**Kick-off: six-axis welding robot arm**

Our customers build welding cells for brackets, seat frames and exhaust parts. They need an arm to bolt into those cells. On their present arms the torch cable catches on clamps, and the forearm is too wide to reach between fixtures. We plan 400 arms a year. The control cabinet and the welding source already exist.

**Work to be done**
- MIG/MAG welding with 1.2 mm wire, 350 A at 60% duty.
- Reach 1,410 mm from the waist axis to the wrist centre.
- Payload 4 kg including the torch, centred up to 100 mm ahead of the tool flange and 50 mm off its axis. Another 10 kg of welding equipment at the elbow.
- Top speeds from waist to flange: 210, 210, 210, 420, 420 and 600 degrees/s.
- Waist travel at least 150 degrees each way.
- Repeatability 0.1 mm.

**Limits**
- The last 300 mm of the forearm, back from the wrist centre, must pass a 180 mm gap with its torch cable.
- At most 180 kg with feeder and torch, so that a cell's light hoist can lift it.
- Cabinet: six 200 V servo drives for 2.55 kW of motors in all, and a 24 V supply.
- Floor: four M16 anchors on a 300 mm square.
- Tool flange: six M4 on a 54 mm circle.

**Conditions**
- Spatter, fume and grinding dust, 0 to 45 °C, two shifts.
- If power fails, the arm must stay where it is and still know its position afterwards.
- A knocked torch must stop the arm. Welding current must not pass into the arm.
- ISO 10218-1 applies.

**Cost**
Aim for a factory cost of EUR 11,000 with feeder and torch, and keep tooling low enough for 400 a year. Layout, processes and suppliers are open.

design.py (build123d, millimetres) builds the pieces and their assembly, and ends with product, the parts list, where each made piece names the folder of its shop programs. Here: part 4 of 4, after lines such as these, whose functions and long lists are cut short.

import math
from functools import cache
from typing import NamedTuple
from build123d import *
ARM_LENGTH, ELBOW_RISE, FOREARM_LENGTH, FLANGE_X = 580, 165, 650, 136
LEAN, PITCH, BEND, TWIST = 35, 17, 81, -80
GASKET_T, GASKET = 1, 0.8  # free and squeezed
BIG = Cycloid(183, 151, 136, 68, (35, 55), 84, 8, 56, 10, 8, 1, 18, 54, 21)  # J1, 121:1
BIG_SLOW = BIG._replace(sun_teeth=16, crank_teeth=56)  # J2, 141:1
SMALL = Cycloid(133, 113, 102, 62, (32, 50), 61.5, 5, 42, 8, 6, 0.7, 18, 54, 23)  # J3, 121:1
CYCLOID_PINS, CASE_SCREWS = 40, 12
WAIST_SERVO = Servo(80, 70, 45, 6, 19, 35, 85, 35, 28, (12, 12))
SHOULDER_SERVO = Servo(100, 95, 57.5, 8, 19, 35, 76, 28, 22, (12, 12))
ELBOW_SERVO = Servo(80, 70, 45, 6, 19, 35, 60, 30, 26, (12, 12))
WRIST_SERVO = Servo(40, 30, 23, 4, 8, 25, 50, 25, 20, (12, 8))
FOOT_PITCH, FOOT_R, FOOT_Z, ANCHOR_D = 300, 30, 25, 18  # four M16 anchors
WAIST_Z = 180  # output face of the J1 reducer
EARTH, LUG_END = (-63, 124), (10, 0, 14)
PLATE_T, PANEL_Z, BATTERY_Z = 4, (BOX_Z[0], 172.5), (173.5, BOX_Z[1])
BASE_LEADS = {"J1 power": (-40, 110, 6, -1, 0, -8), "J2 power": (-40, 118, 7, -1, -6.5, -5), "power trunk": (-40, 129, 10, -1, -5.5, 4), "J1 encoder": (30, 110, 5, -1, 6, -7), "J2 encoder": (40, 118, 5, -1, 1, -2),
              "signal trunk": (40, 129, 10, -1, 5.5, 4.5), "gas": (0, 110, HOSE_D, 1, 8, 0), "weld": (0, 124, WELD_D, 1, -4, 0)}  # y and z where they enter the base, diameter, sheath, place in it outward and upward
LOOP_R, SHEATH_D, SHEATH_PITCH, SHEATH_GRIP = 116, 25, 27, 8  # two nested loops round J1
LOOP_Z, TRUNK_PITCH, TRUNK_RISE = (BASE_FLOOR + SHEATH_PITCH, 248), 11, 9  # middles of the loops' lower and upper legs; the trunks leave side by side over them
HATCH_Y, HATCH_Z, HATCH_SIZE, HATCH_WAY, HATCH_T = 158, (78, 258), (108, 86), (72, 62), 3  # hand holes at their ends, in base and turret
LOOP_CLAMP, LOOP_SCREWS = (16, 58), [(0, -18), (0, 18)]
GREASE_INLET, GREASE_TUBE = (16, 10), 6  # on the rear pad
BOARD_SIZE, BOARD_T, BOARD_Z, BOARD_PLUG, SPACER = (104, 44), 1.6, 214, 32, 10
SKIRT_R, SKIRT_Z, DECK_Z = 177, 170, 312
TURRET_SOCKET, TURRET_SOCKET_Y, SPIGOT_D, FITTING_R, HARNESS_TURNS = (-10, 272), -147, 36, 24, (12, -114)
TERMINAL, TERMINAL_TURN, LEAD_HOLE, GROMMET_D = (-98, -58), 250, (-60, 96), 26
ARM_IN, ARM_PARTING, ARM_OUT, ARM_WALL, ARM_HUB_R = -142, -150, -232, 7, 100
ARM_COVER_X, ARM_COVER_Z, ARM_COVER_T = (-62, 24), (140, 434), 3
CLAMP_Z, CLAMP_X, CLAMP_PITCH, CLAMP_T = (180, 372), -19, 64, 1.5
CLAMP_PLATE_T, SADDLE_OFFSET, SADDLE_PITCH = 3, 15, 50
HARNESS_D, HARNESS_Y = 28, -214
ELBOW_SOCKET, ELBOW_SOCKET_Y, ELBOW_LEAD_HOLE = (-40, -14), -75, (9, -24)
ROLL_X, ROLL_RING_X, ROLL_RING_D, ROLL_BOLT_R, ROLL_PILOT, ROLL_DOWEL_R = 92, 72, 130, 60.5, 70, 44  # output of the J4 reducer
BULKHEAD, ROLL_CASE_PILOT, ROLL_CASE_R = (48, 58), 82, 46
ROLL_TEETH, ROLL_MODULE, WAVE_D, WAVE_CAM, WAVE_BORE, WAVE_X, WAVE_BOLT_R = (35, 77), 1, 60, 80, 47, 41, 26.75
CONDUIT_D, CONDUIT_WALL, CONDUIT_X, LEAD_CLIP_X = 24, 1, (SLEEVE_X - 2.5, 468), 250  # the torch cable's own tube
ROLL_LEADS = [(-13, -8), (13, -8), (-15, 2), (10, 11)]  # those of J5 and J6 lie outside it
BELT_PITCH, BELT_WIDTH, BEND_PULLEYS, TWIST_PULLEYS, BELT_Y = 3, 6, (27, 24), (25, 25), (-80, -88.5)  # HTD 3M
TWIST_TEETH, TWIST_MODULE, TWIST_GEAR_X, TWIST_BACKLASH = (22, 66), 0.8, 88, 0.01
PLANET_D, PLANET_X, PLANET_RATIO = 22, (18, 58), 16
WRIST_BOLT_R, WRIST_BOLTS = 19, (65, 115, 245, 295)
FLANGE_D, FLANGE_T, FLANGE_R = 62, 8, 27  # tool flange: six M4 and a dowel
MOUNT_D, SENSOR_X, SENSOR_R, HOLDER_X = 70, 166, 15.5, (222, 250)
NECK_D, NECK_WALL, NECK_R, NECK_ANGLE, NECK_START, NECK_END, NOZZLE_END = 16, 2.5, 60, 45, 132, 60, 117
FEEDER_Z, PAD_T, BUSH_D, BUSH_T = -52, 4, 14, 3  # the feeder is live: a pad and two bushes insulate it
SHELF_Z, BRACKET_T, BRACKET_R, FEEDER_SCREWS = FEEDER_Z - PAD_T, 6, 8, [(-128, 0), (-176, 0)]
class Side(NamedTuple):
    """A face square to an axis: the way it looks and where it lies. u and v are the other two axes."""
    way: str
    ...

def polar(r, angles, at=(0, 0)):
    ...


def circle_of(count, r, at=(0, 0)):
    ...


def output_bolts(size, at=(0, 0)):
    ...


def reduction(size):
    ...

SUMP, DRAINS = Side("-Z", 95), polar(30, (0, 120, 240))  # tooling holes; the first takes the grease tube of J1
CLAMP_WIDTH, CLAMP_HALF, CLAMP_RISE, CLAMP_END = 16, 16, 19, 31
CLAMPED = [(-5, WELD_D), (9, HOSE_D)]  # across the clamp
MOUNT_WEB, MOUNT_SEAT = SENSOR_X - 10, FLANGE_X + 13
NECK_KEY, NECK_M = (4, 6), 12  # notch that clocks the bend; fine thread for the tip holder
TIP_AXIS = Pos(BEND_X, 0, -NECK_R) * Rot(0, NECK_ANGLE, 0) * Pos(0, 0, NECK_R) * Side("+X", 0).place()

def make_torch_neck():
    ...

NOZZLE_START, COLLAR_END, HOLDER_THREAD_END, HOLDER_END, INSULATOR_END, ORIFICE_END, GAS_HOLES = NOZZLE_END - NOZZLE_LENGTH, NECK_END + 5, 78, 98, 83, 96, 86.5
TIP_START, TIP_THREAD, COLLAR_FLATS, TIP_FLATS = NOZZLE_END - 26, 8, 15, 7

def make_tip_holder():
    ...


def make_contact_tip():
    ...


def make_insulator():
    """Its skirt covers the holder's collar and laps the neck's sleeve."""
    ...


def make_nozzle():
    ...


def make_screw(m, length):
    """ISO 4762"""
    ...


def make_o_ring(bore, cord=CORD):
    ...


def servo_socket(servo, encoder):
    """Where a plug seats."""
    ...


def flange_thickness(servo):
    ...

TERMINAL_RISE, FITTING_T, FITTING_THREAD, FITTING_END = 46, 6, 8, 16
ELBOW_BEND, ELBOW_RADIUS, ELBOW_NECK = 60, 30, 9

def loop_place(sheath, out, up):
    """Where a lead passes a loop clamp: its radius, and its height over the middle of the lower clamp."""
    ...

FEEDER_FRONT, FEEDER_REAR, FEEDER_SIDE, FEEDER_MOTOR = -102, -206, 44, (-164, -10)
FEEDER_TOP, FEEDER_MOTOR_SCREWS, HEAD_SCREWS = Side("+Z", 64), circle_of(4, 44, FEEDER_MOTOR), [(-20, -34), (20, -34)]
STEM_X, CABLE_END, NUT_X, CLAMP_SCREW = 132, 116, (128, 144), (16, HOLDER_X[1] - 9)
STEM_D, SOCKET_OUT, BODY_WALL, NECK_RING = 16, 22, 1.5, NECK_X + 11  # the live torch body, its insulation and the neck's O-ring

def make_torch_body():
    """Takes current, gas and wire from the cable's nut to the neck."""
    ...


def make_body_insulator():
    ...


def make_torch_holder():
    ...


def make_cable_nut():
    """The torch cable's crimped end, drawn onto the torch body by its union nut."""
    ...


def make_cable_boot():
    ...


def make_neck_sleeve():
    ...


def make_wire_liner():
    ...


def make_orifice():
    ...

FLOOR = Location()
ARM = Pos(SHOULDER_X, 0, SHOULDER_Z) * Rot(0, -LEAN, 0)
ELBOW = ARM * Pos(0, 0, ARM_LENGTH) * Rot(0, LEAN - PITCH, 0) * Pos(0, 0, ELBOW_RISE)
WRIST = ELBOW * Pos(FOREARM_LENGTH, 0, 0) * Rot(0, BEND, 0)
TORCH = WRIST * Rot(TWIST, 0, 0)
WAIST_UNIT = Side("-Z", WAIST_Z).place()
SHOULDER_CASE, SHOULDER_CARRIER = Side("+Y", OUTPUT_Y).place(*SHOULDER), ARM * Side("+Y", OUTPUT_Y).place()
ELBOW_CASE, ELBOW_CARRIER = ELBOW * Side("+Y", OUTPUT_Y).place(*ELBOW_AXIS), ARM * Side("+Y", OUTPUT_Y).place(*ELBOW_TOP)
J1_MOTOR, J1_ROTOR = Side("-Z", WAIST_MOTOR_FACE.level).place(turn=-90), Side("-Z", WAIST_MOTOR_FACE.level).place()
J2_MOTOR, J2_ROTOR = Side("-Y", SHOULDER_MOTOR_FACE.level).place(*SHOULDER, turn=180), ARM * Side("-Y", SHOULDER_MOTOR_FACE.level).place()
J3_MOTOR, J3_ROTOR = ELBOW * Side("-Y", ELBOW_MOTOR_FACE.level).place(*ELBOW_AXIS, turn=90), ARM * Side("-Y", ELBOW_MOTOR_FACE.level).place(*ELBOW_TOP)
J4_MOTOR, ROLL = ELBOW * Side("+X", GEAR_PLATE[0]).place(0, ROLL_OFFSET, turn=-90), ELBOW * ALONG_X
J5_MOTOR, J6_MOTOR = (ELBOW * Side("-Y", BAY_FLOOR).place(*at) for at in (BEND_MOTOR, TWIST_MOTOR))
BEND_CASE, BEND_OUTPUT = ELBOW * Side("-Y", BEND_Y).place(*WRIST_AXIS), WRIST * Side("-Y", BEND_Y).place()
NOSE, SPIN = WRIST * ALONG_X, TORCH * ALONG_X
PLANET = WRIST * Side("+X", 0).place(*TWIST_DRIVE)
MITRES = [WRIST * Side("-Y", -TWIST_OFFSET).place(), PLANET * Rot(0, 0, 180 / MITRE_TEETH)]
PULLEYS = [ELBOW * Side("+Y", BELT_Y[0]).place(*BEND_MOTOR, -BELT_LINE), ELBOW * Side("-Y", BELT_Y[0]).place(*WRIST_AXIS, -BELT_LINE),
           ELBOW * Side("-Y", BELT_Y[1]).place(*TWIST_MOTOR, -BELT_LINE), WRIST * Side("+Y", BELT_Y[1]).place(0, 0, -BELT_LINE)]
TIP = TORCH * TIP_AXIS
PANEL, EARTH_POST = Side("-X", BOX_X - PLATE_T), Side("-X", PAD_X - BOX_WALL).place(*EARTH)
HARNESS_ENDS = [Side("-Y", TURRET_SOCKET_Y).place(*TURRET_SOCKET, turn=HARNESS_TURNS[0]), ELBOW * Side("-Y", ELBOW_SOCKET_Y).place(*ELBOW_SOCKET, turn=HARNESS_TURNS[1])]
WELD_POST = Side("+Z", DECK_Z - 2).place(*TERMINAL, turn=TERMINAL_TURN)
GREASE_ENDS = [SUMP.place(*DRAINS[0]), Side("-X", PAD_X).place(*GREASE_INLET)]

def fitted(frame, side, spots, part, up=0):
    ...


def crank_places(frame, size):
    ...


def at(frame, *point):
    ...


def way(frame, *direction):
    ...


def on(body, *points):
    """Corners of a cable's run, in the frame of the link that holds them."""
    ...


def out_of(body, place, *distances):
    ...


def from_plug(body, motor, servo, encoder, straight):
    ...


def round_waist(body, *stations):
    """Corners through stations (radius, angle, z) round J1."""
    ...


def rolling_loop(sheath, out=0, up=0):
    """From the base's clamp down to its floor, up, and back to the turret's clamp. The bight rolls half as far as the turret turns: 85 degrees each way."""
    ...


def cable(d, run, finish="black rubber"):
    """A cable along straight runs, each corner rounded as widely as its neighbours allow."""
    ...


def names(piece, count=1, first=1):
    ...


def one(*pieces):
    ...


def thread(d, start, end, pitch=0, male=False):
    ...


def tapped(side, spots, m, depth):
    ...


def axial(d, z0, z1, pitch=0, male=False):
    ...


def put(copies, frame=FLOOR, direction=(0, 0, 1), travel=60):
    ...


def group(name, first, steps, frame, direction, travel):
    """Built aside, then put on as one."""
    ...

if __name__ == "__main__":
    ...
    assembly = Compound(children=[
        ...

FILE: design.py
        SPIN * make_torch_holder(),  # Torch holder-1
        SPIN * make_torch_body(),  # Torch body-1
        SPIN * make_body_insulator(),  # Body insulator-1
        SPIN * Pos(0, 0, NECK_RING) * make_o_ring(NECK_D, 1.5),  # Neck O-ring-1
        SPIN * make_cable_nut(),  # Cable nut-1
        *fitted(SPIN, Side("-Z", MOUNT_WEB), circle_of(4, SENSOR_R), make_screw(5, 20)),  # Sensor screw
        SPIN * make_cable_boot(),  # Cable boot-1
        SPIN * Side("+Y", 10).place(*CLAMP_SCREW) * make_screw(5, 20),  # Neck screw-1
        TORCH * make_torch_neck(),  # Torch neck-1
        TORCH * make_neck_sleeve(),  # Neck sleeve-1
        TORCH * make_wire_liner(),  # Wire liner-1
        TIP * make_tip_holder(),  # Tip holder-1
        TIP * make_insulator(),  # Insulator-1
        TIP * make_orifice(),  # Orifice-1
        TIP * make_contact_tip(),  # Contact tip-1
        TIP * make_nozzle(),  # Nozzle-1
    ])

    CREAM, OLIVE, DARK, BRIGHT = "#d3d0bf paint", "#5e5b46 paint", "blackened steel", "zinc steel"
    CAST, BAR, GEAR_STEEL, MILD = "aluminium A356", "aluminium 6061-T6", "case-hardening steel 16MnCr5", "mild steel S235"  # the foundry treats its A356 to T6
    made = {
        "Base": ("ductile iron", OLIVE), "Stop block": (MILD, OLIVE), "Connector box": (CAST, OLIVE), "Connector plate": (MILD, OLIVE), "Battery plate": (MILD, OLIVE), "Battery board": ("FR4", "green plastic"), "Battery lid": ("ABS", "black plastic"),
        "Turret": ("ductile iron", CREAM), "Stop dog": ("steel C45", DARK), "Arm dog": ("steel C45", DARK), "Motor flange": (BAR, "aluminium"),
        **dict.fromkeys(("Waist pinion", "Shoulder pinion", "Elbow pinion", "Roll gear", "Roll pinion", "Twist pinion", "Twist gear"), (GEAR_STEEL, "steel")),
        **dict.fromkeys(("Lower arm", "Elbow housing", "Elbow cover", "Forearm", "Belt cover", "Cable guard", "Wrist body"), (CAST, CREAM)),
        **dict.fromkeys(("Gear plate", "Bend motor pulley", "Bend pulley", "Twist motor pulley", "Twist pulley"), (BAR, "aluminium")),
        **dict.fromkeys(("Roll shaft", "Cross shaft", "Spindle"), ("alloy steel 42CrMo4", DARK)),
        "Arm cover": ("aluminium 5052-H32", CREAM), "Cable clamp": ("stainless steel 304", "stainless steel"), "Feeder bracket": (MILD, BRIGHT), **dict.fromkeys(("Bore sleeve", "Roll liner"), ("acetal (POM)", "black plastic")), "Wrist cap": (BAR, CREAM),
        **dict.fromkeys(("Torch mount", "Feeder pad", "Feeder bush"), ("phenolic laminate", "black plastic")), "Torch neck": ("copper", "copper"), "Tip holder": ("brass C360", "brass"), "Nozzle": ("copper", "chrome"),
        **dict.fromkeys(("Box gasket", "Lid gasket", "Hatch gasket"), ("rubber NBR", "black rubber")), "Hatch cover": (MILD, OLIVE), "Clamp plate": ("stainless steel 304", "stainless steel"),
        "Twist quill": ("steel C45", "steel"), "Torch conduit": ("PA6", "black plastic"),
    }
    pieces = {name: {"folder": name.lower().replace(" ", "_"), "material": material, "finish": finish} for name, (material, finish) in made.items()}
    pieces["Torch neck"]["threads"] = [thread(NECK_M, at(TIP_AXIS, 0, 0, NECK_END), at(TIP_AXIS, 0, 0, NECK_END - 12), 1)]
    pieces["Tip holder"]["threads"] = [axial(NECK_M, NECK_END - 10, NECK_END - 2.5, 1, True), axial(14, COLLAR_END + 2.5, HOLDER_THREAD_END, 1, True), axial(6, HOLDER_END, HOLDER_END - TIP_THREAD)]
    pieces["Nozzle"]["threads"] = [axial(18, NOZZLE_START, NOZZLE_START + 14, 1)]

    # Screws and set screws go in with thread locker; those of reducers and stops are class 12.9.
    # On the lower arm, M10 at 55 N m and M8 at 28 N m press its casting with 170 MPa under their washers.
    screws = {"M3x6": ["Board screw"], "M3x12": ["Roll gear screw", "Cap screw"], "M3x16": ["Bend case screw"], "M4x6": ["Saddle screw"], "M4x8": ["Socket screw"], "M4x10": ["Lid screw", "Wrist motor screw"],
              "M4x12": ["Guard screw", "Tension screw"], "M4x14": ["Connector screw", "Terminal screw"], "M4x20": ["Roll case screw", "Gear plate screw", "Mount screw", "Feeder screw"], "M4x25": ["Belt cover screw"],
              "M4x30": ["Wrist screw"], "M5x12": ["Hatch screw"], "M5x14": ["Plate screw", "Bracket screw"], "M5x16": ["Arm cover screw"], "M5x20": ["Sensor screw", "Neck screw", "Elbow cover screw"],
              "M5x30": ["Elbow case screw", "Forearm screw"], "M6x14": ["Stop screw"], "M6x16": ["Box screw", "Earth screw"], "M6x20": ["Flange screw", "Waist motor screw", "Elbow motor screw"],
              "M6x45": ["Waist end screw"], "M6x60": ["Elbow end screw"], "M6x65": ["Shoulder end screw"], "M8x12": ["Pad screw"], "M8x20": ["Shoulder motor screw"], "M8x30": ["Elbow bolt"], "M8x35": ["Case screw", "Buffer screw"],
              "M8x40": ["Dog screw"], "M10x35": ["Output bolt", "Feeder bolt"]}
    heads = {**dict.fromkeys(("Arm cover screw", "Saddle screw", "Earth screw"), BRIGHT), **dict.fromkeys(("Output bolt", "Elbow bolt", "Pad screw"), CREAM)}
    pieces |= {name: {"bought": f"ISO4762 {size}", "finish": heads.get(name, DARK)} for size, users in screws.items() for name in users}
    pieces |= {name: {"bought": size} for name, size in {
        "Hub screw": "ISO4026 M3x3", "Lock screw": "ISO4026 M5x6", "Grease plug": "ISO4026 M8x10", "Blanking plug": "ISO4026 M8x8", "Outlet plug": "ISO4026 M8x8", "Stop lock screw": "ISO4026 M8x12", "Eye plug": "ISO4026 M10x12",
        "Output dowel": "ISO2338 8x16", "Elbow dowel": "ISO2338 6x16", "Small dowel": "ISO2338 4x10", "Wrist dowel": "ISO2338 4x10", "Feeder washer": "ISO7089 M10", "Tension washer": "ISO7089 M4",
        "Case O-ring": "ORING 148x2", "Output O-ring": "ORING 133x2", "Flange O-ring": "ORING 128x2", "Elbow case O-ring": "ORING 110x2", "Elbow output O-ring": "ORING 99x2", "Neck O-ring": "ORING 16x1.5",
        "Small bearing outer": "BEARING 685", "Small bearing inner": "BEARING 685", "Pinion bearing outer": "BEARING 6801", "Pinion bearing inner": "BEARING 6801"}.items()}

    def buy(name, unit, grams, finish="steel", material="steel", threads=()):
        pieces[name] = {"bought": unit, "finish": finish, "material": material, "grams": grams, **({"threads": list(threads)} if threads else {})}

    for axis, size, rating, grams in (("Waist", BIG, "J1 600 N m, start-stop 1080 N m", (3400, 4100, 250, 220)), ("Shoulder", BIG_SLOW, "J2 600 N m, start-stop 1080 N m", (3400, 4100, 250, 220)), ("Elbow", SMALL, "J3 245 N m, start-stop 460 N m", (1350, 1700, 140, 160))):
        unit = f"two-stage cycloidal reducer {rating}, {reduction(size):g}:1, with main bearings and seal"
        buy(f"{axis} reducer case", unit, grams[0])
        buy(f"{axis} reducer carrier", unit, grams[1], threads=tapped(Side("-Z", 0), output_bolts(size), size.bolt_m, 21))
        buy(f"{axis} reducer crank", unit, grams[2])
        buy(f"{axis} main bearing", unit, grams[3])
        buy(f"{axis} oil seal", unit, 20, "black rubber", "rubber NBR")
    for axis, servo, rating, grams in (("Waist", WAIST_SERVO, "750 W 2.4 N m", (1800, 700, 700, 200)), ("Shoulder", SHOULDER_SERVO, "1000 W 3.2 N m", (3200, 1200, 1100, 200)),
                                       ("Elbow", ELBOW_SERVO, "500 W 1.6 N m", (1350, 550, 600, 200)), ("Wrist", WRIST_SERVO, "100 W 0.32 N m", (300, 90, 170, 50))):
        unit = f"AC servo motor 200 V {rating}, 5000 rpm at most, with thermal protector, 24 V holding brake and 17-bit absolute encoder"
        power, signal = ([thread(servo.plugs[e], at(servo_socket(servo, e), 0, 0, 0), at(servo_socket(servo, e), 0, 0, 6), 1, True)] for e in (False, True))
        flange = tapped(Side("+Z", 0), circle_of(4, servo.bolt_r), 4, flange_thickness(servo)) if servo is WRIST_SERVO else []
        buy(f"{axis} stator", unit, grams[0], "black paint", threads=power + flange)
        buy(f"{axis} rotor", unit, grams[1], threads=[] if flange else [axial(6, servo.shaft, servo.shaft - 16)])
        buy(f"{axis} brake", unit, grams[2], "black paint")
        buy(f"{axis} encoder", unit, grams[3], "black paint", "aluminium", signal)
    unit = "large-bore hollow strain wave reducer size 32, 30:1, 30 N m, start-stop 42 N m, sealed, with crossed roller bearing"
    buy("Roll circular spline", unit, 850, threads=tapped(Side("-Z", BULKHEAD[1]), circle_of(8, ROLL_CASE_R), 4, 12))
    buy("Roll flexspline", unit, 950)
    buy("Roll wave generator", unit, 450, threads=tapped(Side("-Z", WAVE_X), circle_of(4, WAVE_BOLT_R), 3, 7))
    unit = "flat hollow strain wave reducer size 17, 80:1, 22 N m, start-stop 43 N m, sealed, with crossed roller bearing"
    buy("Bend circular spline", unit, 230)
    buy("Bend flexspline", unit, 140, threads=tapped(Side("-Z", 0), polar(WRIST_BOLT_R, WRIST_BOLTS), 4, 8.5))
    buy("Bend wave generator", unit, 80)
    for part, grams in (("case", 90), ("sun", 6), ("carrier", 30)):
        buy(f"Twist reducer {part}", "low-backlash planetary reducer 22 mm, 16:1, 6 arcmin, with input shaft and keyed output", grams)
    for part, grams in (("outer", 50), ("inner", 30)):
        buy(f"Spindle bearing {part}", "preloaded crossed roller bearing 5008, 50x66x8", grams)
    buy("Backing washer", "support washer DIN 988 45x55x3", 18)
    buy("Circlip", "circlip DIN 471 12x1", 0.5, DARK, "spring steel")
    buy("Cross pin", "spring pin ISO 8752 1.5x12", 0.1, DARK, "spring steel")
    buy("Thin bearing outer", "ball bearing 6809-2RS 45x58x7", 26)
    buy("Thin bearing inner", "ball bearing 6809-2RS 45x58x7", 14)
    buy("Mitre gear", "hardened mitre gear, module 0.8, 20 teeth, bore 5, with pin hole", 8)
    buy("Bend belt", "toothed belt HTD 624-3M-6", 9, "black rubber", "rubber CR")
    buy("Twist belt", "toothed belt HTD 522-3M-6", 8, "black rubber", "rubber CR")
    buy("Pinion seal", "shaft seal DIN 3760 32x45x7", 9, "black rubber", "rubber FKM")
    buy("Shoulder bolt washer", "hardened bonded sealing washer 10.7x20x2.5", 4, CREAM)
    buy("Elbow bolt washer", "hardened bonded sealing washer 8.7x16x2", 2, CREAM)
    buy("End screw washer", "bonded sealing washer 6.7x10x1", 0.3)
    buy("Nose seal", "shaft seal 55x63x5", 5, "black rubber", "rubber FKM")
    buy("End cap", "sealing cap 25x6", 4, CREAM, "rubber NBR")
    buy("Core cap", "sealing cap 32x6", 6, CREAM, "rubber NBR")
    buy("Sump fitting", "compression fitting M8 for 6 mm grease tube", 12, "brass", "brass", [axial(8, 0, -FITTING_THREAD, male=True)])
    buy("Grease inlet", "bulkhead grease nipple M10x1 for 6 mm grease tube", 15, "brass", "brass", [axial(10, 0, -FITTING_THREAD, 1, True)])
    buy("Grease nipple", "grease nipple DIN 71412 A M6", 3, CREAM, threads=[axial(6, 0, -5.5, male=True)])
    buy("Grommet", "cable grommet 26", 4, "black rubber", "rubber NBR")
    buy("Cable boot", "cable boot 20", 25, "black rubber", "rubber CR")
    buy("Buffer", "urethane buffer sleeve 20x32x18, 90 Shore A", 11, "black rubber", "TPU")
    buy("Stop sleeve", "urethane buffer sleeve 25x33x20, 90 Shore A", 9, "#4a4838 plastic", "TPU")
    buy("Loop clamp", "split clamp block for two spring sheaths and their cables, with M5 inserts", 55, "black plastic", "PA6", tapped(Side("+Y", HATCH_Y + GASKET), LOOP_SCREWS, 5, 12))
    buy("Lead clip", "split rubber cable spacer for a 24 tube and four leads", 5, "black rubber", "rubber NBR")
    buy("Harness clamp", "split rubber cable clamp for eight cables", 50, "black rubber", "rubber NBR")
    buy("Clamp insert", "split rubber insert for a cable and a hose", 10, "black rubber", "rubber NBR")
    buy("Harness tie", "fir-tree push-mount cable tie with stand-off", 8, "black plastic", "PA6")
    buy("Mouth grommet", "cable grommet 42", 7, "black rubber", "rubber NBR")
    buy("Board spacer", "hexagon spacer M3x10, male and female", 2, "brass", "brass", [axial(3, 0, -PLATE_T, male=True), axial(3, SPACER, SPACER - 6)])
    buy("Base socket", "keyed circular connector MIL-DTL-5015 shell 28, 37 ways, 500 V 22 A", 220, "#8c8660 paint", "aluminium")
    buy("Earth lug", "angled ring terminal M6, 2.5 mm2", 2, "brass", "brass")
    buy("Inlet nut", "lock nut M20x1.5", 6, "brass", "brass", [axial(20, 0, 4, 1.5)])
    buy("Weld inlet", "insulated welding cable panel socket 400 A with gas coupling", 110, "black plastic", "brass", [axial(20, 0, -10, 1.5, True)])
    buy("Weld terminal", "flanged insulated feed-through terminal 400 A with gas passage", 260, "black plastic", "brass")
    buy("Harness connector", "split flanged elbow fitting for 28 mm conduit, with strain relief", 70, "black plastic", "PA6")
    buy("Motor plug", "keyed round plug M12, 250 V 16 A", 14, "black plastic", "brass", [axial(12, 0, 7, 1)])
    buy("Wrist plug", "round plug M12, M-coded, 6 poles, 630 V 8 A", 14, "black plastic", "brass", [axial(12, 0, 7, 1)])
    buy("Wrist signal plug", "keyed round plug M8, 6 poles, 30 V 1.5 A", 5, "black plastic", "brass", [axial(8, 0, 7, 1)])
    buy("Wire feeder", "wire feeder gearbox with 24 V gas valve and 400 A terminal", 1600, "black paint", "aluminium",
        tapped(Side("-Z", FEEDER_Z), FEEDER_SCREWS, 10, 28) + tapped(FEEDER_TOP, FEEDER_MOTOR_SCREWS, 4, 12) + tapped(Side("-X", FEEDER_REAR), HEAD_SCREWS, 4, 12))
    buy("Feeder motor", "DC motor 48 V 80 W with encoder", 1900, "black paint")
    buy("Feed head", "four-roll feed head for 0.8 to 1.6 mm welding wire", 600, "#8e8e94 paint", "aluminium")
    unit = "torch shock sensor with 24 V break contact and insulated, keyed 400 A torch body"
    buy("Shock sensor", unit, 620, "chrome", threads=tapped(Side("-Z", SENSOR_X), circle_of(4, SENSOR_R), 5, 12))
    buy("Torch holder", unit, 90, "steel", threads=tapped(Side("+Y", -0.75), [CLAMP_SCREW], 5, 9.25))
    buy("Torch body", unit, 165, "brass", "brass", [axial(STEM_D, STEM_X, NUT_X[1], 1.5, True)])
    buy("Body insulator", unit, 20, "black plastic", "PPS-GF40")
    buy("Cable nut", "crimped torch cable end 400 A with union nut M16x1.5", 55, "brass", "brass", [axial(STEM_D, NUT_X[1], STEM_X, 1.5)])
    buy("Contact tip", "contact tip M6x25 for 1.2 mm wire, CuCrZr, with flats", 8, "copper", "copper", [axial(6, TIP_START, HOLDER_END - 1, male=True)])
    buy("Insulator", "nozzle insulator for a 350 A torch, glass-filled silicone thermoset with brass threads, 400 C", 12, "white plastic", "glass-filled thermoset",
        [axial(14, COLLAR_END, INSULATOR_END, 1), axial(18, NOZZLE_START, INSULATOR_END, 1, True)])
    buy("Neck sleeve", "silicone glass insulating sleeving 16, 250 C", 8, "#6a6a6c plastic", "silicone")
    buy("Wire liner", "wound steel liner 4x1.6 for 1.2 mm welding wire", 16)
    buy("Orifice", "ceramic gas orifice for a 350 A torch", 4, "white plastic", "ceramic")

    def servo_parts(axis, k=1):
        return [f"{axis} {part}-{k}" for part in ("stator", "brake", "encoder")]

    def case_parts(axis):
        return one(f"{axis} reducer case", f"{axis} oil seal") + names(f"{axis} main bearing", 2)

    MAIN = (("Waist", "J1", "turret", "turret", WAIST_UNIT, J1_ROTOR, BIG), ("Shoulder", "J2", "turret", "lower arm", SHOULDER_CARRIER, J2_ROTOR, BIG_SLOW), ("Elbow", "J3", "elbow", "lower arm", ELBOW_CARRIER, J3_ROTOR, SMALL))
    SENSOR, WEAR_PARTS = ("Shock sensor", "Torch holder", "Torch body", "Body insulator"), ("Insulator", "Orifice", "Contact tip", "Nozzle")
    bodies = {
        "base": one("Base"),
        "turret": one("Turret", "Waist reducer carrier", "Output O-ring", "Output dowel", "Stop dog", "Motor flange", "Flange O-ring", "Harness connector", "Weld terminal", "Grommet") + ["Case O-ring-2"]
        + names("Output bolt", 9) + names("Stop screw", 2) + names("Flange screw", 6) + names("Pinion seal", 2) + names("Grease plug", 4) + names("Motor plug", 4) + names("Case screw", 12, 13)
        + servo_parts("Waist") + names("Waist motor screw", 4) + servo_parts("Shoulder") + names("Shoulder motor screw", 4) + case_parts("Shoulder") + names("Eye plug", 3) + names("Pad screw", 2)
        + names("Arm dog", 2) + names("Buffer", 2) + names("Buffer screw", 2) + names("Connector screw", 3) + names("Terminal screw", 2) + ["Hatch gasket-2", "Hatch cover-2", "Loop clamp-2"] + names("Hatch screw", 6, 7),
        "lower arm": one("Lower arm", "Shoulder reducer carrier", "Arm cover", "Elbow reducer carrier", "Elbow output O-ring", "Elbow dowel") + ["Output O-ring-2", "Output dowel-2", "Arm dog-3", "Dog screw-1"]
        + names("Output bolt", 9, 10) + names("Harness tie", 2) + names("Clamp plate", 2) + names("Cable clamp", 2) + names("Saddle screw", 4) + names("Arm cover screw", 4) + names("Elbow bolt", 9)
        + names("Shoulder bolt washer", 9) + names("Elbow bolt washer", 9) + names("Clamp insert", 2) + names("Core cap", 3) + names("Outlet plug", 2),
        "elbow": one("Elbow housing", "Grease nipple", "Elbow case O-ring", "Roll circular spline", "Gear plate", "Thin bearing outer", "Elbow cover", "Bore sleeve", "Feeder bracket", "Feeder pad", "Wire feeder", "Feeder motor", "Feed head")
        + ["Pinion seal-3", "Grommet-2", "Harness connector-2"] + case_parts("Elbow") + names("Elbow case screw", 12) + names("Grease plug", 2, 5) + servo_parts("Elbow") + names("Elbow motor screw", 4) + names("Motor plug", 2, 5)
        + names("Roll case screw", 8) + names("Gear plate screw", 4) + servo_parts("Wrist") + one("Wrist plug", "Wrist signal plug") + names("Wrist motor screw", 2) + names("Elbow cover screw", 4) + names("Connector screw", 3, 4)
        + names("Bracket screw", 4) + names("Feeder bolt", 2) + names("Feeder bush", 2) + names("Feeder washer", 2) + names("Feeder screw", 6),
        "forearm": one("Forearm", "Roll flexspline", "Roll shaft", "Roll liner", "Torch conduit", "Lead clip", "Mouth grommet", "Thin bearing inner", "Small dowel", "Bend circular spline", "Bend belt", "Twist belt", "Belt cover", "Cable guard")
        + names("Forearm screw", 8) + servo_parts("Wrist", 2) + servo_parts("Wrist", 3) + names("Wrist plug", 2, 2) + names("Wrist signal plug", 2, 2) + names("Tension washer", 4) + names("Tension screw", 4)
        + names("Bend case screw", 8) + names("Belt cover screw", 9) + names("Guard screw", 4) + names("Blanking plug", 3, 3),
        "wrist": one("Wrist body", "Wrist dowel", "Bend flexspline", "Small bearing outer", "Twist quill", "Twist reducer case", "End cap", "Spindle bearing outer", "Wrist cap", "Nose seal")
        + names("Wrist screw", 4) + names("Lock screw", 2) + names("Pinion bearing outer", 2) + names("Cap screw", 6),
        "flange": one("Spindle", "Twist gear", "Backing washer", "Spindle bearing inner", "Torch mount", *SENSOR, "Neck O-ring", "Cable nut", "Cable boot", "Neck screw", "Torch neck", "Neck sleeve", "Wire liner", "Tip holder", *WEAR_PARTS)
        + ["Small dowel-2"] + names("Mount screw", 6) + names("Sensor screw", 4),
        **{f"{joint} rotor": one(f"{axis} rotor", f"{axis} pinion", f"{axis} end screw") + [f"End screw washer-{k + 1}"] for k, (axis, joint, *_) in enumerate(MAIN)},
        **{f"{joint} crank {k}": [f"{axis} reducer crank-{k}"] for axis, joint, *_ in MAIN for k in (1, 2, 3)},
        "J4 wave": one("Roll wave generator", "Roll gear") + names("Roll gear screw", 4),
        "J4 rotor": one("Wrist rotor", "Roll pinion", "Hub screw"),
        "J5 wave": ["Bend wave generator-1", "Bend pulley-1", "Hub screw-3", "Small bearing outer-2"],
        "J5 rotor": ["Wrist rotor-2", "Bend motor pulley-1", "Hub screw-2"],
        "J6 pinion": one("Twist reducer carrier", "Twist pinion", "Circlip") + names("Pinion bearing inner", 2),
        "J6 sun": ["Twist reducer sun-1", "Mitre gear-2", "Cross pin-2"],
        "J6 cross shaft": one("Cross shaft", "Mitre gear", "Cross pin", "Twist pulley") + ["Cross pin-3"] + names("Small bearing inner", 2),
        "J6 rotor": ["Wrist rotor-3", "Twist motor pulley-1", "Hub screw-4"],
    }

    def hinge(name, parent, frame, point=(0, 0, 0), axis=(0, 0, 1), moves=None, **more):
        return {"name": name, "type": "hinge", "on": parent, "moves": moves or name, "at": at(frame, *point), "axis": way(frame, *axis), **more}

    X, Y, Z, BACK, RIGHT, DOWN = (1, 0, 0), (0, 1, 0), (0, 0, 1), (-1, 0, 0), (0, -1, 0), (0, 0, -1)
    joints = [
        hinge("J1", "base", FLOOR, (0, 0, WAIST_Z), Z, "turret", range=[-170, 170]),
        hinge("J2", "turret", ARM, (0, 0, 0), Y, "lower arm", range=[LEAN - 90, LEAN + 155]),
        hinge("J3", "lower arm", ARM, (0, 0, ARM_LENGTH), Y, "elbow", range=[PITCH - 180, PITCH + 170]),  # counted from the horizon, so J2 shares it; the controller keeps the forearm off the shoulder, at 100 here
        hinge("J4", "elbow", ELBOW, (ROLL_X, 0, 0), X, "forearm", range=[-155, 155]),
        hinge("J5", "forearm", WRIST, (0, 0, 0), Y, "wrist", range=[-135 - BEND, 135 - BEND]),
        hinge("J6", "wrist", WRIST, (FLANGE_X, 0, 0), X, "flange", range=[-205 - TWIST, 205 - TWIST]),
        *[hinge(f"{joint} rotor", motor_on, rotor) for _, joint, motor_on, _, _, rotor, _ in MAIN],
        *[hinge(f"{joint} crank {k + 1}", carrier_on, place) for _, joint, _, carrier_on, carrier, _, size in MAIN for k, place in enumerate(crank_places(carrier, size))],
        hinge("J4 wave", "elbow", ROLL, (0, 0, BULKHEAD[1])), hinge("J4 rotor", "elbow", J4_MOTOR), hinge("J5 wave", "forearm", BEND_CASE), hinge("J5 rotor", "forearm", J5_MOTOR),
        hinge("J6 pinion", "wrist", PLANET, (0, 0, PLANET_X[1])), hinge("J6 sun", "wrist", PLANET, (0, 0, PLANET_X[0])), hinge("J6 cross shaft", "wrist", BEND_OUTPUT), hinge("J6 rotor", "forearm", J6_MOTOR),
    ]

    def couple(follows, drive, ratio, follower, driver, **more):
        return {"follows": follows, "drive": drive, "ratio": ratio, "between": [follower, driver], **more}

    couples = [
        *[couple(f"{joint} crank {k}", joint, sign * CYCLOID_PINS, f"{axis} reducer crank-{k}", f"{axis} reducer {output}-1", unit=True)
          for (axis, joint, *_), sign, output in zip(MAIN, (1, -1, 1), ("carrier", "carrier", "case")) for k in (1, 2, 3)],
        couple("J1 rotor", "J1 crank 1", -BIG.crank_teeth / BIG.sun_teeth, "Waist pinion-1", "Waist reducer crank-1"),
        couple("J2 rotor", "J2 crank 1", reduction(BIG_SLOW) / CYCLOID_PINS, "Shoulder pinion-1", "Shoulder reducer crank-1", planet=True),
        couple("J3 rotor", "J3 crank 1", reduction(SMALL) / CYCLOID_PINS, "Elbow pinion-1", "Elbow reducer crank-1", planet=True),
        couple("J4 wave", "J4", -30, "Roll wave generator-1", "Roll flexspline-1", unit=True),
        couple("J4 rotor", "J4 wave", -ROLL_TEETH[1] / ROLL_TEETH[0], "Roll pinion-1", "Roll gear-1"),
        couple("J5 wave", "J5", 80, "Bend wave generator-1", "Bend flexspline-1", unit=True),
        couple("J5 rotor", "J5 wave", BEND_PULLEYS[1] / BEND_PULLEYS[0], "Bend motor pulley-1", "Bend pulley-1", belt="Bend belt-1"),
        couple("J6 pinion", "J6", -TWIST_TEETH[1] / TWIST_TEETH[0], "Twist pinion-1", "Twist gear-1"),
        couple("J6 sun", "J6 pinion", PLANET_RATIO, "Twist reducer sun-1", "Twist reducer carrier-1", unit=True),
        couple("J6 cross shaft", "J6 sun", -1, "Mitre gear-1", "Mitre gear-2"),
        couple("J6 rotor", "J6 cross shaft", TWIST_PULLEYS[1] / TWIST_PULLEYS[0], "Twist motor pulley-1", "Twist pulley-1", belt="Twist belt-1"),
    ]
    # Motor torque x ratio x 0.8 (cycloidal) or 0.7 (strain wave), three times that at peak. The reducers limit J5's peak and both figures of J6.
    drives = [
        {"joint": "J1", "by": one("Waist stator", "Waist rotor"), "rated": 230, "peak": 690, "speed": 210, "brake": True},
        {"joint": "J2", "by": one("Shoulder stator", "Shoulder rotor"), "rated": 360, "peak": 1080, "speed": 210, "brake": True},
        {"joint": "J3", "by": one("Elbow stator", "Elbow rotor"), "rated": 154, "peak": 460, "speed": 210, "brake": True},
        {"joint": "J4", "by": ["Wrist stator-1", "Wrist rotor-1"], "rated": 14, "peak": 42, "speed": 420, "brake": True},
        {"joint": "J5", "by": ["Wrist stator-2", "Wrist rotor-2"], "rated": 15, "peak": 43, "speed": 420, "brake": True},
        {"joint": "J6", "by": ["Wrist stator-3", "Wrist rotor-3"], "rated": 6, "peak": 9, "speed": 600, "brake": True, "with": "J5"},
    ]
    joins = [[*pair, "press"] for pair in (
        ("Pinion seal-1", "Motor flange-1"), ("Pinion seal-2", "Turret-1"), ("Pinion seal-3", "Elbow housing-1"), ("Nose seal-1", "Wrist cap-1"), ("End cap-1", "Wrist body-1"), ("Grommet-1", "Turret-1"), ("Grommet-2", "Elbow housing-1"),
        ("Output dowel-1", "Waist reducer carrier-1"), ("Output dowel-2", "Shoulder reducer carrier-1"), ("Elbow dowel-1", "Elbow reducer carrier-1"), ("Small dowel-1", "Roll flexspline-1"), ("Small dowel-2", "Spindle-1"),
        ("Roll shaft-1", "Roll flexspline-1"), ("Thin bearing outer-1", "Gear plate-1"), ("Thin bearing inner-1", "Roll shaft-1"), ("Spindle bearing inner-1", "Spindle-1"),
        *[(f"Pinion bearing {ring}-{k}", host) for ring, host in (("outer", "Twist quill-1"), ("inner", "Twist pinion-1")) for k in (1, 2)],
        ("Cross pin-1", "Mitre gear-1"), ("Cross pin-2", "Mitre gear-2"), ("Cross pin-3", "Twist pulley-1"), *[(cap, "Lower arm-1") for cap in names("Core cap", 3)],
        ("Small bearing inner-1", "Cross shaft-1"), ("Small bearing inner-2", "Cross shaft-1"),
        ("Mouth grommet-1", "Forearm-1"), ("Harness clamp-1", "Base-1"), ("Harness tie-1", "Lower arm-1"), ("Harness tie-2", "Lower arm-1"),
        ("Stop sleeve-1", "Stop block-1"), ("Buffer-1", "Arm dog-1"), ("Buffer-2", "Arm dog-2"), ("Twist gear-1", "Spindle-1"), ("Cable boot-1", "Cable nut-1"), ("Torch conduit-1", "Mouth grommet-1"))]
    joins += [["Bore sleeve-1", "Elbow cover-1", "snap"], ["Roll liner-1", "Roll shaft-1", "snap"], ["Circlip-1", "Twist pinion-1", "snap"], ["Torch neck-1", "Torch body-1", "clamp"],
              ["Lead clip-1", "Torch conduit-1", "press"], ["Twist reducer case-1", "Twist quill-1", "glue"], ["Small bearing outer-2", "Bend wave generator-1", "glue"]]  # retaining compound

    # Rails, all from the controller's cabinet or the welding source, through the connector box:
    #   200 V three-phase from six servo amplifiers, power socket; peak J1 14 A, J2 16 A, J3 10 A, J4 to J6 3 A each
    #   24 V 2.5 A from the brake supply, power socket: one relay output a brake, two cores in each motor's power lead
    #   5 V 0.9 A from the amplifiers' encoder inputs, signal socket: supply, serial pair and battery pair in each encoder lead
    #   protective earth, power socket: to its own screw in the base, and by a core of each power lead to the motor's frame and the link that carries it
    #   3.6 V 0.2 mA from the battery board, to the signal socket: keeps the encoders' turn counts
    #   48 V 4 A feeder motor, 5 V 0.1 A feeder encoder, and 24 V 0.5 A gas valve and shock sensor from the welding source's feed drive, signal socket: feeder, tacho and valve leads
    #   36 V 350 A and shielding gas from the welding source, weld inlet: weld cable and gas hose, then the torch cable; the return is clamped to the work
    # Of the sockets' 37 ways, power takes 6 x 6 and earth; signal takes 6 x 4, 6 for the feeder, 2 each for valve and sensor, and the screen.
    # J1 and J2 have their leads from the sockets. The cores of J3 to J6 and the feeder run unbroken from there, in the two trunks, the arm harness and their own leads, to the plugs at the motors.
    # The shock sensor's contact runs on two cores of the torch cable to the stop input; the stop buttons on cabinet and pendant drop the amplifiers' contactor and the brakes.
    GREY = "#9a9aa6 plastic"

    def base_lead(name, rest, finish="black rubber"):
        """From the panel through the harness clamp, the base's loop clamp, its sheath and the turret's loop clamp."""
        y, z, d, *place = BASE_LEADS[name]
        r, rise = loop_place(*place)
        start, high, lane = HATCH_Z[0] + rise, HATCH_Z[1] - rise, r + (12 if y > 0 else 0 if y else -4)
        return cable(d, on("base", (PANEL.level + 10, y, z), (-5 - math.sqrt(lane * lane - y * y), y, z)) + round_waist("base", (lane + 2, 134 - y / 4, (z + 3 * start) / 4), (r, 108, start), (r, 99, start))
                     + rolling_loop(*place) + round_waist("turret", (r, 99, high)) + rest(r, high), finish)

    def sheath(k):
        """A close-wound steel spring, stiff enough to carry its leads as an arch between the walls."""
        (r, rise), x = loop_place(k, 0, 0), LOOP_CLAMP[0] / 2 - SHEATH_GRIP
        return cable(SHEATH_D, on("base", (x, r, HATCH_Z[0] + rise)) + rolling_loop(k) + on("turret", (x, r, HATCH_Z[1] - rise)), "steel")

    def up_deck(dx, dy, top, rest):
        return lambda r, high: on("turret", *[(LEAD_HOLE[0] + dx, LEAD_HOLE[1] + dy, z) for z in (high, top)]) + rest

    def to_connector(side):
        """The trunks run round the turret one over the other, and turn into the fitting side by side."""
        x, z = TURRET_SOCKET[0] + side * TRUNK_PITCH / 2, TURRET_SOCKET[1] + TRUNK_RISE
        lane = z + TRUNK_PITCH * (side > 0)
        return lambda r, high: (round_waist("turret", (r, 119, high), (r, 140, high), (123, 184, lane), (123, 222, lane))
                                + on("turret", (x - 48, -101, lane), (x, -101, lane), (x, TURRET_SOCKET_Y + 12, z)))

    def to_terminal(dx, dy, dz):
        x, y = TERMINAL[0] + dx, TERMINAL[1] + dy
        return lambda r, high: round_waist("turret", (r, 119, high), (r, 176, high + dz)) + on("turret", (x, y, high + dz), (x, y, DECK_Z - 14))

    def from_connector(dx, dz, y):
        x, z = ELBOW_SOCKET
        return on("elbow", (x + dx, ELBOW_SOCKET_Y + 12, z + dz), (x + dx, y, z + dz))

    def out_left(dx, dz, first, last):
        return on("elbow", *[(ELBOW_LEAD_HOLE[0] + dx, y, ELBOW_LEAD_HOLE[1] + dz) for y in (first, last)])

    def through_roll(y, z):
        return on("elbow", (0, y, z)) + on("forearm", (LEAD_CLIP_X + 10, y, z), (LEAD_CLIP_X + 24, y, z))

    def harness_end(body, place, straight):
        return out_of(body, place * Pos(ELBOW_RADIUS, 0, ELBOW_NECK) * Rot(0, ELBOW_BEND, 0) * Pos(-ELBOW_RADIUS, 0, 0), 0, straight)

    def to_plug(*socket):
        return from_plug(*socket)[::-1]

    def up_arm(k, rise, bow, over, x):
        """Weld cable or gas hose: a bow that is long enough for all of J2, the two clamps, and a bow over J3 to the feeder."""
        (dx, d), y = CLAMPED[k], ARM_OUT - ARM_COVER_T - CLAMP_PLATE_T - CLAMP_RISE / 2
        return cable(d, out_of("turret", WELD_POST * Side("+X", 24).place(0, TERMINAL_RISE + rise), 0, 30) + on("turret", *bow)
                     + on("lower arm", *[(CLAMP_X + dx, y, z) for z in (134, *CLAMP_Z, 440)], *over) + on("elbow", (x, -116, -6), (x, -70, -6)), GREY)

    cables = [
        cable(3, on("base", (-214, BOARD_PLUG, BOARD_Z - BOARD_SIZE[1] / 2), (-214, BOARD_PLUG, 180), (-214, -50, 180), (-200, -50, 160), (-200, 42, 142), (PANEL.level + 10, 42, 142))),
        cable(3.5, on("base", at(EARTH_POST, *LUG_END), (PANEL.level + 10, EARTH[0] + LUG_END[0], EARTH[1])), "#8fb52a plastic"),
        base_lead("J1 power", up_deck(5, -1, 352, on("turret", (30, 70, 346)) + to_plug("turret", J1_MOTOR, WAIST_SERVO, False, 30))),
        base_lead("J2 power", up_deck(-3, -5, 392, on("turret", (80, 70, 388)) + to_plug("turret", J2_MOTOR, SHOULDER_SERVO, False, 44))),
        base_lead("J1 encoder", up_deck(4, 6, 372, to_plug("turret", J1_MOTOR, WAIST_SERVO, True, 25))),
        base_lead("J2 encoder", up_deck(-3, 5, 380, on("turret", (100, 100, 372)) + to_plug("turret", J2_MOTOR, SHOULDER_SERVO, True, 24))),
        base_lead("power trunk", to_connector(1)),
        base_lead("signal trunk", to_connector(-1)),
        base_lead("weld", to_terminal(4, -2, -18), GREY),
        base_lead("gas", to_terminal(-5, 6, 8), GREY),
        sheath(-1), sheath(1),
        cable(GREASE_TUBE, out_of("base", GREASE_ENDS[0], FITTING_END, SUMP.level - GREASE_INLET[1]) + out_of("base", GREASE_ENDS[1], -152, -120, -FITTING_THREAD), "white plastic"),  # J1's grease goes in under its reducer and out on top

        cable(HARNESS_D, harness_end("turret", HARNESS_ENDS[0], 76) + on("turret", (176, -300, 484)) + on("lower arm", *[(CLAMP_X, HARNESS_Y, z) for z in (138, 192, 340, 470)], (-212, -202, 524), (-182, -92, 628))
              + harness_end("elbow", HARNESS_ENDS[1], 62)[::-1]),  # 480 long beyond the arm's notch, to pass over its head with J3 folded
        up_arm(0, -4, [(-28, -230, 342), (94, -304, 340), (100, -280, 484)], [(-42, -242, 560), (-30, -215, 690)], -125),
        up_arm(1, 8, [(-30, -234, 355), (92, -320, 350), (114, -288, 490)], [(-28, -242, 560), (-16, -218, 688)], -112),

        cable(6, from_connector(-6, -9, -10) + out_left(-4, -3, 40, 118) + on("elbow", (-48, 118, -118)) + to_plug("elbow", J3_MOTOR, ELBOW_SERVO, False, 27)),
        cable(5, from_connector(2, -12, -16) + out_left(3, -4, 34, 126) + on("elbow", (-36, 126, -126)) + to_plug("elbow", J3_MOTOR, ELBOW_SERVO, True, 19)),
        cable(6, from_connector(-13, -3, -4) + out_left(-3, 4, 44, 118) + on("elbow", (FEEDER_MOTOR[0], 90, 110), (FEEDER_MOTOR[0], FEEDER_MOTOR[1] + 35, 110))),
        cable(4, from_connector(-8, 3, -8) + out_left(2.5, 7.5, 40, 128) + on("elbow", (FEEDER_MOTOR[0], 96, 172), (FEEDER_MOTOR[0], FEEDER_MOTOR[1] + 35, 172))),
        cable(4, from_connector(-1, -5, -14) + out_left(4, 3, 36, 136) + on("elbow", (-116, 100, -34), (-116, FEEDER_SIDE + 5, -34))),
        *[cable(4, from_connector(dx, 12, -36) + on("elbow", (x, -36, 84)) + to_plug("elbow", J4_MOTOR, WRIST_SERVO, encoder, 16)) for encoder, dx, x in ((False, -1, -19), (True, -8, -62))],
        cable(4, from_connector(11, 0, -14) + through_roll(*ROLL_LEADS[0]) + to_plug("forearm", J5_MOTOR, WRIST_SERVO, False, 30)),

        cable(4, from_connector(6, -1, 13) + through_roll(*ROLL_LEADS[1]) + to_plug("forearm", J5_MOTOR, WRIST_SERVO, True, 30)),
        cable(4, from_connector(11, 8, -15) + through_roll(*ROLL_LEADS[2]) + on("forearm", (385, -28, 2)) + to_plug("forearm", J6_MOTOR, WRIST_SERVO, False, 8)),
        cable(4, from_connector(5, 12, -45) + on("elbow", (-35, 0, 22)) + through_roll(*ROLL_LEADS[3]) + on("forearm", (385, 19, 1)) + to_plug("forearm", J6_MOTOR, WRIST_SERVO, True, 8)),
        cable(20, on("elbow", (FEEDER_FRONT + 10, 0, 0), (0, 0, 0)) + on("forearm", (469, 0, 0), (490, 0, 0), (678, 0, 82)) + on("wrist", (88, 0, 0), (104, 0, 0))
              + on("flange", (CABLE_END, 0, 0))),  # bowed, so that it is as long as with J5 straight
    ]

    def reducer(axis, frame, rings, direction):
        """The unit with its O-rings and dowel."""
        unit = case_parts(axis) + one(f"{axis} reducer carrier") + names(f"{axis} reducer crank", 3)
        return group(f"{axis} reducer", unit, [put([rings[0]], frame, Z, 30), put([rings[1]], frame, DOWN, 20), put([rings[2]], frame, DOWN, 20)], frame, direction, 90)

    def main_motor(axis, frame, k):
        """Seal and grease plugs, then the motor with its pinion, its screws and its plugs."""
        steps = [put(one(f"{axis} pinion"), frame, Z, 40), put([f"End screw washer-{k}"], frame, Z, 20), put(one(f"{axis} end screw"), frame, Z, 70)]
        return [put([f"Pinion seal-{k}"], frame, DOWN, 30), put(names("Grease plug", 2, 2 * k - 1), frame, DOWN, 20), *group(f"{axis} motor", servo_parts(axis) + one(f"{axis} rotor"), steps, frame, DOWN, 240),
                put(names(f"{axis} motor screw", 4), frame, DOWN, 30), put(names("Motor plug", 2, 2 * k - 1), frame, X, 10)]

    def wrist_motor(k, frame, travel):
        return group(f"J{k + 3} motor", servo_parts("Wrist", k) + [f"Wrist rotor-{k}"], [put([f"Wrist plug-{k}", f"Wrist signal plug-{k}"], frame, BACK, 10)], frame, DOWN, travel)

    def hatch_on(k):
        """The loops' ends are drawn out through the hand hole, clamped to its cover, and put back with it."""
        steps = [put([f"Hatch gasket-{k}", f"Loop clamp-{k}"], FLOOR, RIGHT), put(names("Hatch screw", 2, 6 * k - 5), FLOOR, Y)]
        return [*group(f"hatch {k}", [f"Hatch cover-{k}"], steps, FLOOR, Y, 90), put(names("Hatch screw", 4, 6 * k - 3), FLOOR, Y)]

    def pulley_on(name, k):
        return [put(one(name), FLOOR, RIGHT), put([f"Hub screw-{k + 2}"], PULLEYS[k], X, 8)]

    def bearing(kind, k):
        return [f"{kind} bearing outer-{k}", f"{kind} bearing inner-{k}"]

    order = [
        {"put": one("Base")}, put(names("Blanking plug", 2) + one("Sump fitting"), FLOOR, DOWN, 110), put(one("Grease inlet"), FLOOR, BACK),
        put(one("Stop block"), travel=110), put(one("Stop sleeve")), put(one("Stop lock screw"), FLOOR, Y, 30),
        *reducer("Waist", WAIST_UNIT, one("Case O-ring", "Output O-ring", "Output dowel"), DOWN), put(names("Case screw", 12)),
        *group("turret", one("Turret"), [put(one("Stop dog"), FLOOR, DOWN), put(names("Stop screw", 2), FLOOR, DOWN)], FLOOR, Z, 80), put(names("Output bolt", 9)),
        *group("motor flange", one("Motor flange"), [put(one("Flange O-ring"), FLOOR, DOWN, 20)], FLOOR, Z, 120), put(names("Flange screw", 6)), *main_motor("Waist", J1_MOTOR, 1),
        put(one("Harness connector"), FLOOR, RIGHT, 30), put(names("Connector screw", 3), FLOOR, RIGHT), put(one("Weld terminal", "Grommet") + names("Eye plug", 3) + names("Pad screw", 2)), put(names("Terminal screw", 2)),
        *hatch_on(1), *hatch_on(2), put(names("Arm dog", 2), FLOOR, RIGHT), put(names("Buffer screw", 2), FLOOR, RIGHT), put(names("Buffer", 2), FLOOR, RIGHT),

        *reducer("Shoulder", SHOULDER_CASE, ["Case O-ring-2", "Output O-ring-2", "Output dowel-2"], DOWN), put(names("Case screw", 12, 13), FLOOR, RIGHT), *main_motor("Shoulder", J2_MOTOR, 2),
        *group("lower arm", one("Lower arm"), [put(["Arm dog-3"] + names("Core cap", 3), FLOOR, Y), put(one("Dog screw"), FLOOR, Y), put(names("Outlet plug", 2), FLOOR, RIGHT)], FLOOR, RIGHT, 70),
        put(names("Shoulder bolt washer", 9), FLOOR, RIGHT), put(names("Output bolt", 9, 10), FLOOR, RIGHT),

        *group("elbow", one("Elbow housing"), [*reducer("Elbow", ELBOW_CASE, one("Elbow case O-ring", "Elbow output O-ring", "Elbow dowel"), DOWN), put(names("Elbow case screw", 12), FLOOR, RIGHT)], FLOOR, Y, 60),
        put(names("Elbow bolt washer", 9), FLOOR, RIGHT), put(names("Elbow bolt", 9), FLOOR, RIGHT), *main_motor("Elbow", J3_MOTOR, 3), put(["Grommet-2"], FLOOR, Y, 20), put(one("Grease nipple"), ELBOW),
        *group("J4 reducer", one("Roll circular spline", "Roll flexspline", "Roll wave generator"), [
            put(one("Roll shaft"), ROLL, Z, 90), put(one("Roll liner"), ROLL, Z, 90), put(one("Small dowel"), ROLL), put(one("Roll gear"), ROLL, DOWN), put(names("Roll gear screw", 4), ROLL, DOWN),
            put(one("Forearm"), ROLL, Z, 40), put(names("Forearm screw", 8), ROLL, DOWN)], ROLL, Z, 110),
        put(names("Roll case screw", 8), ROLL, DOWN),
        *group("gear plate", one("Gear plate"), [put(bearing("Thin", 1), ROLL), *wrist_motor(1, J4_MOTOR, 40), put(names("Wrist motor screw", 2), ROLL, Z, 20), put(one("Roll pinion"), ROLL), put(["Hub screw-1"], J4_MOTOR, X, 10)], ROLL, DOWN, 70),
        put(names("Gear plate screw", 4), ROLL, DOWN),
        put(one("Elbow cover"), ROLL, DOWN, 90), put(names("Elbow cover screw", 4), ROLL, DOWN, 90), put(one("Bore sleeve"), ROLL, DOWN), put(["Harness connector-2"], FLOOR, RIGHT, 20), put(names("Connector screw", 3, 4), FLOOR, RIGHT),

        *group("J5 reducer", one("Bend circular spline", "Bend flexspline", "Bend wave generator"), [
            *group("cross shaft", one("Cross shaft"), [put(bearing("Small", 1), FLOOR, Y), put(one("Mitre gear"), FLOOR, Y), put(one("Cross pin"), MITRES[0], X, 15)], FLOOR, Y, 60), put(bearing("Small", 2), FLOOR, RIGHT)], FLOOR, RIGHT, 60),
        put(names("Bend case screw", 8) + names("Blanking plug", 3, 3), FLOOR, RIGHT), *wrist_motor(2, J5_MOTOR, 140), *wrist_motor(3, J6_MOTOR, 140),
        *pulley_on("Bend pulley", 1), put(one("Bend belt"), FLOOR, RIGHT), *pulley_on("Bend motor pulley", 0),
        *pulley_on("Twist motor pulley", 2), put(one("Twist belt"), FLOOR, RIGHT), put(one("Twist pulley"), FLOOR, RIGHT), put(["Cross pin-3"], PULLEYS[3], X, 15),
        put(names("Tension washer", 4), FLOOR, RIGHT), put(names("Tension screw", 4), FLOOR, RIGHT),  # tightened with the belts taut
        put(one("Torch conduit"), ROLL, Z, 560), {"put": one("Lead clip"), "in_place": "threaded"}, put(one("Mouth grommet"), ROLL), put(one("Wrist dowel"), FLOOR, Y),
        *group("wrist", one("Wrist body"), [
            *group("quill", one("Twist quill"), [
                *group("J6 pinion", one("Twist pinion"), [put(bearing("Pinion", 2), NOSE, DOWN)], NOSE, Z, 40), put(bearing("Pinion", 1), NOSE, DOWN), put(one("Circlip"), NOSE, DOWN),
                *group("J6 reducer", one("Twist reducer case", "Twist reducer sun", "Twist reducer carrier"), [put(["Mitre gear-2"], NOSE, DOWN), put(["Cross pin-2"], MITRES[1], X, 15)], NOSE, DOWN, 60)], NOSE, DOWN, 140),
            *group("spindle", one("Wrist cap"), [put(one("Nose seal"), NOSE), *group("tool flange", one("Spindle"), [put(["Small dowel-2"], SPIN)], NOSE, Z, 60),
                                                 put(bearing("Spindle", 1), NOSE, DOWN), put(one("Backing washer"), NOSE, DOWN), put(one("Twist gear"), NOSE, DOWN)], NOSE, Z, 60),
            put(names("Cap screw", 6), NOSE), put(names("Lock screw", 2), WRIST, Z, 20), put(one("End cap"), NOSE, DOWN, 20)], FLOOR, Y, 60),
        put(names("Wrist screw", 4), FLOOR, Y), put(one("Belt cover"), FLOOR, RIGHT), put(names("Belt cover screw", 9), FLOOR, RIGHT), put(one("Cable guard"), FLOOR, Y), put(names("Guard screw", 4), FLOOR, Y),

        put(names("Harness tie", 2), FLOOR, RIGHT), put(one("Arm cover"), FLOOR, RIGHT), put(names("Clamp plate", 2), FLOOR, RIGHT), put(names("Arm cover screw", 4), FLOOR, RIGHT),
        put(names("Clamp insert", 2), FLOOR, RIGHT), put(names("Cable clamp", 2), FLOOR, RIGHT), put(names("Saddle screw", 4), FLOOR, RIGHT),
        put(one("Harness clamp"), FLOOR, BACK), *group("box", one("Connector box"), [put(one("Lid gasket"), FLOOR, X), put(one("Battery lid"), FLOOR, X), put(names("Lid screw", 2), FLOOR, X)], FLOOR, BACK, 40), put(names("Box screw", 4), FLOOR, BACK),
        put(one("Earth lug"), FLOOR, BACK), put(one("Earth screw"), FLOOR, BACK), put(one("Box gasket"), FLOOR, BACK),
        *group("panel", one("Connector plate"), [put(names("Base socket", 2) + one("Weld inlet"), FLOOR, BACK), put(names("Socket screw", 8), FLOOR, BACK), put(one("Inlet nut"), FLOOR, X)], FLOOR, BACK, 60),
        *group("battery", one("Battery plate"), [put(names("Board spacer", 4), FLOOR, X), put(one("Battery board"), FLOOR, X), put(names("Board screw", 4), FLOOR, X)], FLOOR, BACK, 60), put(names("Plate screw", 8), FLOOR, BACK),

        put(one("Feeder bracket"), ELBOW, BACK), put(names("Bracket screw", 4), ELBOW, BACK), put(one("Feeder pad"), ELBOW, BACK, 120),
        *group("feeder", one("Wire feeder"), [put(one("Feeder motor"), ELBOW), put(names("Feeder screw", 4), ELBOW, Z, 150), put(one("Feed head"), ELBOW, BACK, 120), put(names("Feeder screw", 2, 5), ELBOW, BACK)], ELBOW, BACK, 120),
        put(names("Feeder bush", 2), ELBOW, DOWN, 20), put(names("Feeder washer", 2), ELBOW, DOWN, 20), put(names("Feeder bolt", 2), ELBOW, DOWN, 40),
        *group("sensor", one(*SENSOR), [put(one("Neck O-ring"), SPIN), put(one("Torch mount"), SPIN, DOWN), put(names("Sensor screw", 4), SPIN, DOWN), put(one("Cable nut"), SPIN, DOWN), put(one("Cable boot"), SPIN, DOWN)], SPIN, Z, 60)[:1],
        put(["@sensor"], SPIN), put(names("Mount screw", 6), SPIN, Z, 30),
        *group("torch", one("Torch neck"), [{"put": one("Neck sleeve"), "along": "Torch neck-1"}, *[put(one(name), TIP, Z, 80) for name in ("Tip holder", *WEAR_PARTS)]], SPIN, Z, 40),
        put(one("Neck screw"), SPIN, Y, 30), {"put": one("Wire liner"), "in_place": "threaded"},
    ]

    product = {
        "name": "Six-axis arc welding robot", "yearly": 400, "pieces": pieces, "bodies": bodies, "joins": joins, "joints": joints, "couples": couples, "drives": drives, "cables": cables, "order": order,
        "tools": [{"on": "Spindle-1", "at": at(WRIST, FLANGE_X, 0, 0), "payload_kg": 4}],
        "stands": False, "mounted": ["Base-1"],
        "show": [{"move": {"J1": -15, "J2": 51, "J3": -7, "J4": 3, "J5": -28, "J6": 63}, "seconds": 1.4},
                 {"move": {"J1": -15, "J2": 54, "J3": 0, "J4": 4, "J5": -38, "J6": 63}, "seconds": 0.6},
                 {"move": {"J1": 0, "J2": 52, "J3": 3, "J4": 0, "J5": -39, "J6": 80}, "seconds": 1, "steady": True},
                 {"move": {"J1": 15, "J2": 54, "J3": 0, "J4": -4, "J5": -38, "J6": 97}, "seconds": 1, "steady": True},
                 {"move": {"J1": 70, "J2": 30, "J3": -20, "J4": -80, "J5": -10, "J6": 215}, "seconds": 1.2},
                 {"move": dict.fromkeys(("J1", "J2", "J3", "J4", "J5", "J6"), 0), "seconds": 1.2}],
        "spec": {"grams": 160000, "volts": 200, "watts": 2550,
                 "loads": [{"on": "Feeder bracket-1", "newtons": 100, "way": [0, 0, -1], "at": at(ELBOW, -152, 0, SHELF_Z)}],  # 10 kg at the elbow
                 "mates": [["Base-1", f"holes {FOOT_PITCH}"], ["Spindle-1", f"PCD {2 * FLANGE_R}"]],
                 "flows": [{"of": "argon", "bar": 0.2, "in": at(SPIN, 3, 0, CABLE_END + 3), "out": at(TIP, 5.5, 0, NOZZLE_END - 3), "bore": 1.2}]},
    }
